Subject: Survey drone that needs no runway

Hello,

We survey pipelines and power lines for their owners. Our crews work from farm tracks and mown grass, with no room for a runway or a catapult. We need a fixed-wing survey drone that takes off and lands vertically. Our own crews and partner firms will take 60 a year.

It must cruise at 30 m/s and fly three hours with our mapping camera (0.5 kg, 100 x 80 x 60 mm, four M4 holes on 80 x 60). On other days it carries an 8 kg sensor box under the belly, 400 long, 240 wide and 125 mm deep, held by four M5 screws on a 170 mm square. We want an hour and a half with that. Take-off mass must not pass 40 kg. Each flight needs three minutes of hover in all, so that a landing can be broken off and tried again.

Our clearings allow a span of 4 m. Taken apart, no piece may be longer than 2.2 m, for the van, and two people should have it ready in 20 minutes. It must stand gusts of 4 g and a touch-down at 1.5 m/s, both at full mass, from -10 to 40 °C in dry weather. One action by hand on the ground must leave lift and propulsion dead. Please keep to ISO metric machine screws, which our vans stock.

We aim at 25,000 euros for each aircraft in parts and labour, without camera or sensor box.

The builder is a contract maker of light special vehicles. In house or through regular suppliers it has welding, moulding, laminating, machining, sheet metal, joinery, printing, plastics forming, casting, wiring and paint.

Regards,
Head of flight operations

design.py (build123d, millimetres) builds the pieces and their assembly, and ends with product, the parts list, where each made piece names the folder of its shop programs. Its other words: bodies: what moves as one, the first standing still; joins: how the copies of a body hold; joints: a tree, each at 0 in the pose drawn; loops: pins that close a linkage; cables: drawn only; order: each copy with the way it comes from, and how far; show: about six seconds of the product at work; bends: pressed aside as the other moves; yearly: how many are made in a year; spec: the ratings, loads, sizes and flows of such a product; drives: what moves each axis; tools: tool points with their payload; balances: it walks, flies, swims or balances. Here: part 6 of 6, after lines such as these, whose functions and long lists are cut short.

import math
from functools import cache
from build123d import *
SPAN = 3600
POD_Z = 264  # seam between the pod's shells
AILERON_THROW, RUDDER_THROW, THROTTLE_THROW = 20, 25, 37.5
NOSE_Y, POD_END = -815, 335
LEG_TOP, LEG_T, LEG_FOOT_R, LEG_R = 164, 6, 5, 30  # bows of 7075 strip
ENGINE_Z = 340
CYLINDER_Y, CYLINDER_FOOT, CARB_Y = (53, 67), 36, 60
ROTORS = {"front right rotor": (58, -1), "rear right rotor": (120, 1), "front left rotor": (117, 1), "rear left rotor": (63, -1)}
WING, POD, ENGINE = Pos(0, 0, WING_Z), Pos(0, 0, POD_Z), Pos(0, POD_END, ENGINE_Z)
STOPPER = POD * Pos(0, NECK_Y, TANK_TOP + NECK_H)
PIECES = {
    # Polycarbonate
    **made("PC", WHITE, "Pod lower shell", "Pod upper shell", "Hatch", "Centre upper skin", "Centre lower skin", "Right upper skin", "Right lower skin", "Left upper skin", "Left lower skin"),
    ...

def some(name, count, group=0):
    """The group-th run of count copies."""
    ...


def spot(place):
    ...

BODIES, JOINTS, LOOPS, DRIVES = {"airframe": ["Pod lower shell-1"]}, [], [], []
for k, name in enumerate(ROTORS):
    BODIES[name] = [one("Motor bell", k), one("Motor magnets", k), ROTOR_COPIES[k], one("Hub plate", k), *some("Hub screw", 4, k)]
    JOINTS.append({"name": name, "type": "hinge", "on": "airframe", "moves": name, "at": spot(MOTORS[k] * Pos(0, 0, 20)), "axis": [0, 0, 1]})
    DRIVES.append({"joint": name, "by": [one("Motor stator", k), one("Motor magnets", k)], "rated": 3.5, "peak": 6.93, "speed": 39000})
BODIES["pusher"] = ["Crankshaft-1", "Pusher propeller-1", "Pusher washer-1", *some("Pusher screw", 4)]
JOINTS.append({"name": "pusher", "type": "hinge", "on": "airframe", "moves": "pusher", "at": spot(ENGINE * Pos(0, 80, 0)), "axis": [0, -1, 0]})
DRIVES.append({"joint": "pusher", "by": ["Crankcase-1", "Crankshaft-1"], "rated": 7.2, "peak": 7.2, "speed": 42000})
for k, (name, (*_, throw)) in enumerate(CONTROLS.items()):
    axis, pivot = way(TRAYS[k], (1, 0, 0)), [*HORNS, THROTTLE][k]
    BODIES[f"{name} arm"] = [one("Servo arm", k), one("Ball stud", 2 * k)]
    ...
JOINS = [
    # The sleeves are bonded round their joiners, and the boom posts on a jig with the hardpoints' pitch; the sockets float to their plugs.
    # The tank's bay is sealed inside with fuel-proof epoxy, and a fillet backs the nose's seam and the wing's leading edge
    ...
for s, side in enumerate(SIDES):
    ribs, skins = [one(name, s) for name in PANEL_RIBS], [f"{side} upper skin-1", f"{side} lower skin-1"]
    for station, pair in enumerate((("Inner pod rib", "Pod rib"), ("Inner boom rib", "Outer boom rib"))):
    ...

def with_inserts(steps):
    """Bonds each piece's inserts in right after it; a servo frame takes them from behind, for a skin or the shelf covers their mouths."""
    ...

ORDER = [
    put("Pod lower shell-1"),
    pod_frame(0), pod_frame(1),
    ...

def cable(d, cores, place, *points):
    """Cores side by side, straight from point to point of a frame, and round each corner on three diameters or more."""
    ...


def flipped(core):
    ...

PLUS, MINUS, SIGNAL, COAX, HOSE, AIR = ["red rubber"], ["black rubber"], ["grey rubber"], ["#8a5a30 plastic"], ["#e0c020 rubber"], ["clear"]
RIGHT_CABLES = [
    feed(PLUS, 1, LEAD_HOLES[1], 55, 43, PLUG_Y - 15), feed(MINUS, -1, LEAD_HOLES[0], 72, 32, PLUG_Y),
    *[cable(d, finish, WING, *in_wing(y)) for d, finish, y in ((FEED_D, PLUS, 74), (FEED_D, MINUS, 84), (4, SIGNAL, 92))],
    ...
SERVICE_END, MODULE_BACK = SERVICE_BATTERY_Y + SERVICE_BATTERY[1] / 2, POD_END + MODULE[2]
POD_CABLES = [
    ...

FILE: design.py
    *[cable(5, MINUS, POD, (x, MODULE_BACK, z), (x, POD_END + y, z), (104 * side, POD_END + y, z + 20), (104 * side, POD_END + y, ENGINE_Z - POD_Z - 9)) for side, x, y, z in zip((-1, 1), (-45, -20), CYLINDER_Y, (-15, -42))],
]

# Supplies
#   44.4 V, 160 A in hover and 490 A for 5 s: two lift batteries in series > 35 mm2 > main fuse (400 A) > two-way current sensor > lift plug > covered bus bars
#       > 16 mm2 pair to each side (80 A, and 245 A for 5 s; 300 A a pole in the connectors) > 8 AWG pair to each motor controller (123 A of 180 A) > three phases to its motor.
#       The lift plug is the stop. Pulled, it leaves the bus bars and all that they feed dead, and its interlock loop cuts the ignition and disables the starter.
#   44.4 V, behind sensor and lift plug: bus bars > branch fuse (30 A) > 4 mm2 pair > starter controller > three phases. It cranks with 60 A, 4.2 N m, drawing 20 A, and charges with 300 W in cruise.
#       Branch fuse (5 A) > charger, which keeps the service battery full.
#   7.4 V, 17 A peak: service battery > master switch (20 A) > power board > a fuse of 4 A and a pin of its own for each of the five servos (3 A peak) and the camera. Each compass shares a tail servo's pair.
#       With the lift plug out and the master switch off, nothing draws on any pack.
#   5 V, 3 A: two regulators joined by diodes > autopilot > radio, airspeed sensor, current sensor, cell monitor, fuel sender and satellite antennas.
#   5.7 V, 1 A: regulator > ignition switch > lift plug's loop > transistor, open when unpowered > ignition module (5.3 to 5.8 V) > two spark plugs. The crank pickup times the module.
# Signals
#   autopilot > power board > wing plugs > boom sockets (motor controllers; tail plugs to the ruddervator servos and, by CAN, the compasses) and panel plugs (aileron servos).
#   autopilot > power board > throttle servo, ignition and starter controller; the ignition's tachometer line comes back. The arming switch goes to the autopilot.
#   For its landing reserve the autopilot reads the lift packs' whole current, their twelve cells and two thermistors (cell monitor, by CAN),
#       the service battery's voltage (a divider on the power board, third core of its supply lead) and the fuel level.
CABLES = [*sum(RIGHT_CABLES, []), *map(flipped, sum(RIGHT_CABLES, [])), *sum(POD_CABLES, [])]


def spun(turns):
    return {name: 360 * turns * hand for name, (_, hand) in ROTORS.items()}


def steered(roll, pitch):
    return {"right aileron servo": roll * AILERON_THROW, "left aileron servo": -roll * AILERON_THROW, "right ruddervator servo": pitch * RUDDER_THROW, "left ruddervator servo": pitch * RUDDER_THROW}


product = {
    "name": "VTOL fixed-wing survey drone",
    "yearly": 60,
    "pieces": PIECES,
    "bodies": BODIES,
    "joins": JOINS,
    "joints": JOINTS,
    "loops": LOOPS,
    "bends": [["Rod boot-1", "Throttle rod-1"]],
    "drives": DRIVES,
    # Dry, with batteries, leads and camera, it weighs 30.7 kg. Of the 40 kg at take-off, payload and fuel share 9.3: a full tank and 1.1 kg, or 8 kg and 1.7 litres.
    "tools": [{"on": "Belly post-1", "at": [0, 0, LEG_TOP], "payload_kg": 8}],  # shared by the four belly posts; the bay inside takes the mapping camera
    "balances": True,
    "cables": CABLES,
    "order": with_inserts(ORDER),
    "show": [
        {"move": {**spun(3), "pusher": 360, "throttle servo": -THROTTLE_THROW}, "seconds": 1.5, "steady": True},
        {"move": {**spun(6), "pusher": 1440, "throttle servo": THROTTLE_THROW, **steered(0, 1)}, "seconds": 1.5, "steady": True},
        {"move": {"pusher": 2160, **steered(1, -1)}, "seconds": 1, "steady": True},
        {"move": {"pusher": 2880, **steered(-1, 0)}, "seconds": 1, "steady": True},
        {"move": {**spun(8), "pusher": 3240, "throttle servo": 0, **steered(0, 0)}, "seconds": 1, "steady": True},
    ],
    "spec": {"grams": 25000, "size": [SPAN, None, None], "volts": 44.4,
             "flows": [{"of": "petrol", "in": spot(STOPPER * Pos(16, 0, 10)), "out": spot(STOPPER * Pos(0, 16, 10)), "bore": 2}],  # through the tank, from the fill barb to the feed barb
             "hot": {"Crankcase-1": 90, "Crankshaft-1": 90, "Starter stator-1": 90, "Carburettor-1": 45, **dict.fromkeys(some("Engine cylinder", 2), 170), **dict.fromkeys(some("Silencer", 2), 350)}},
}
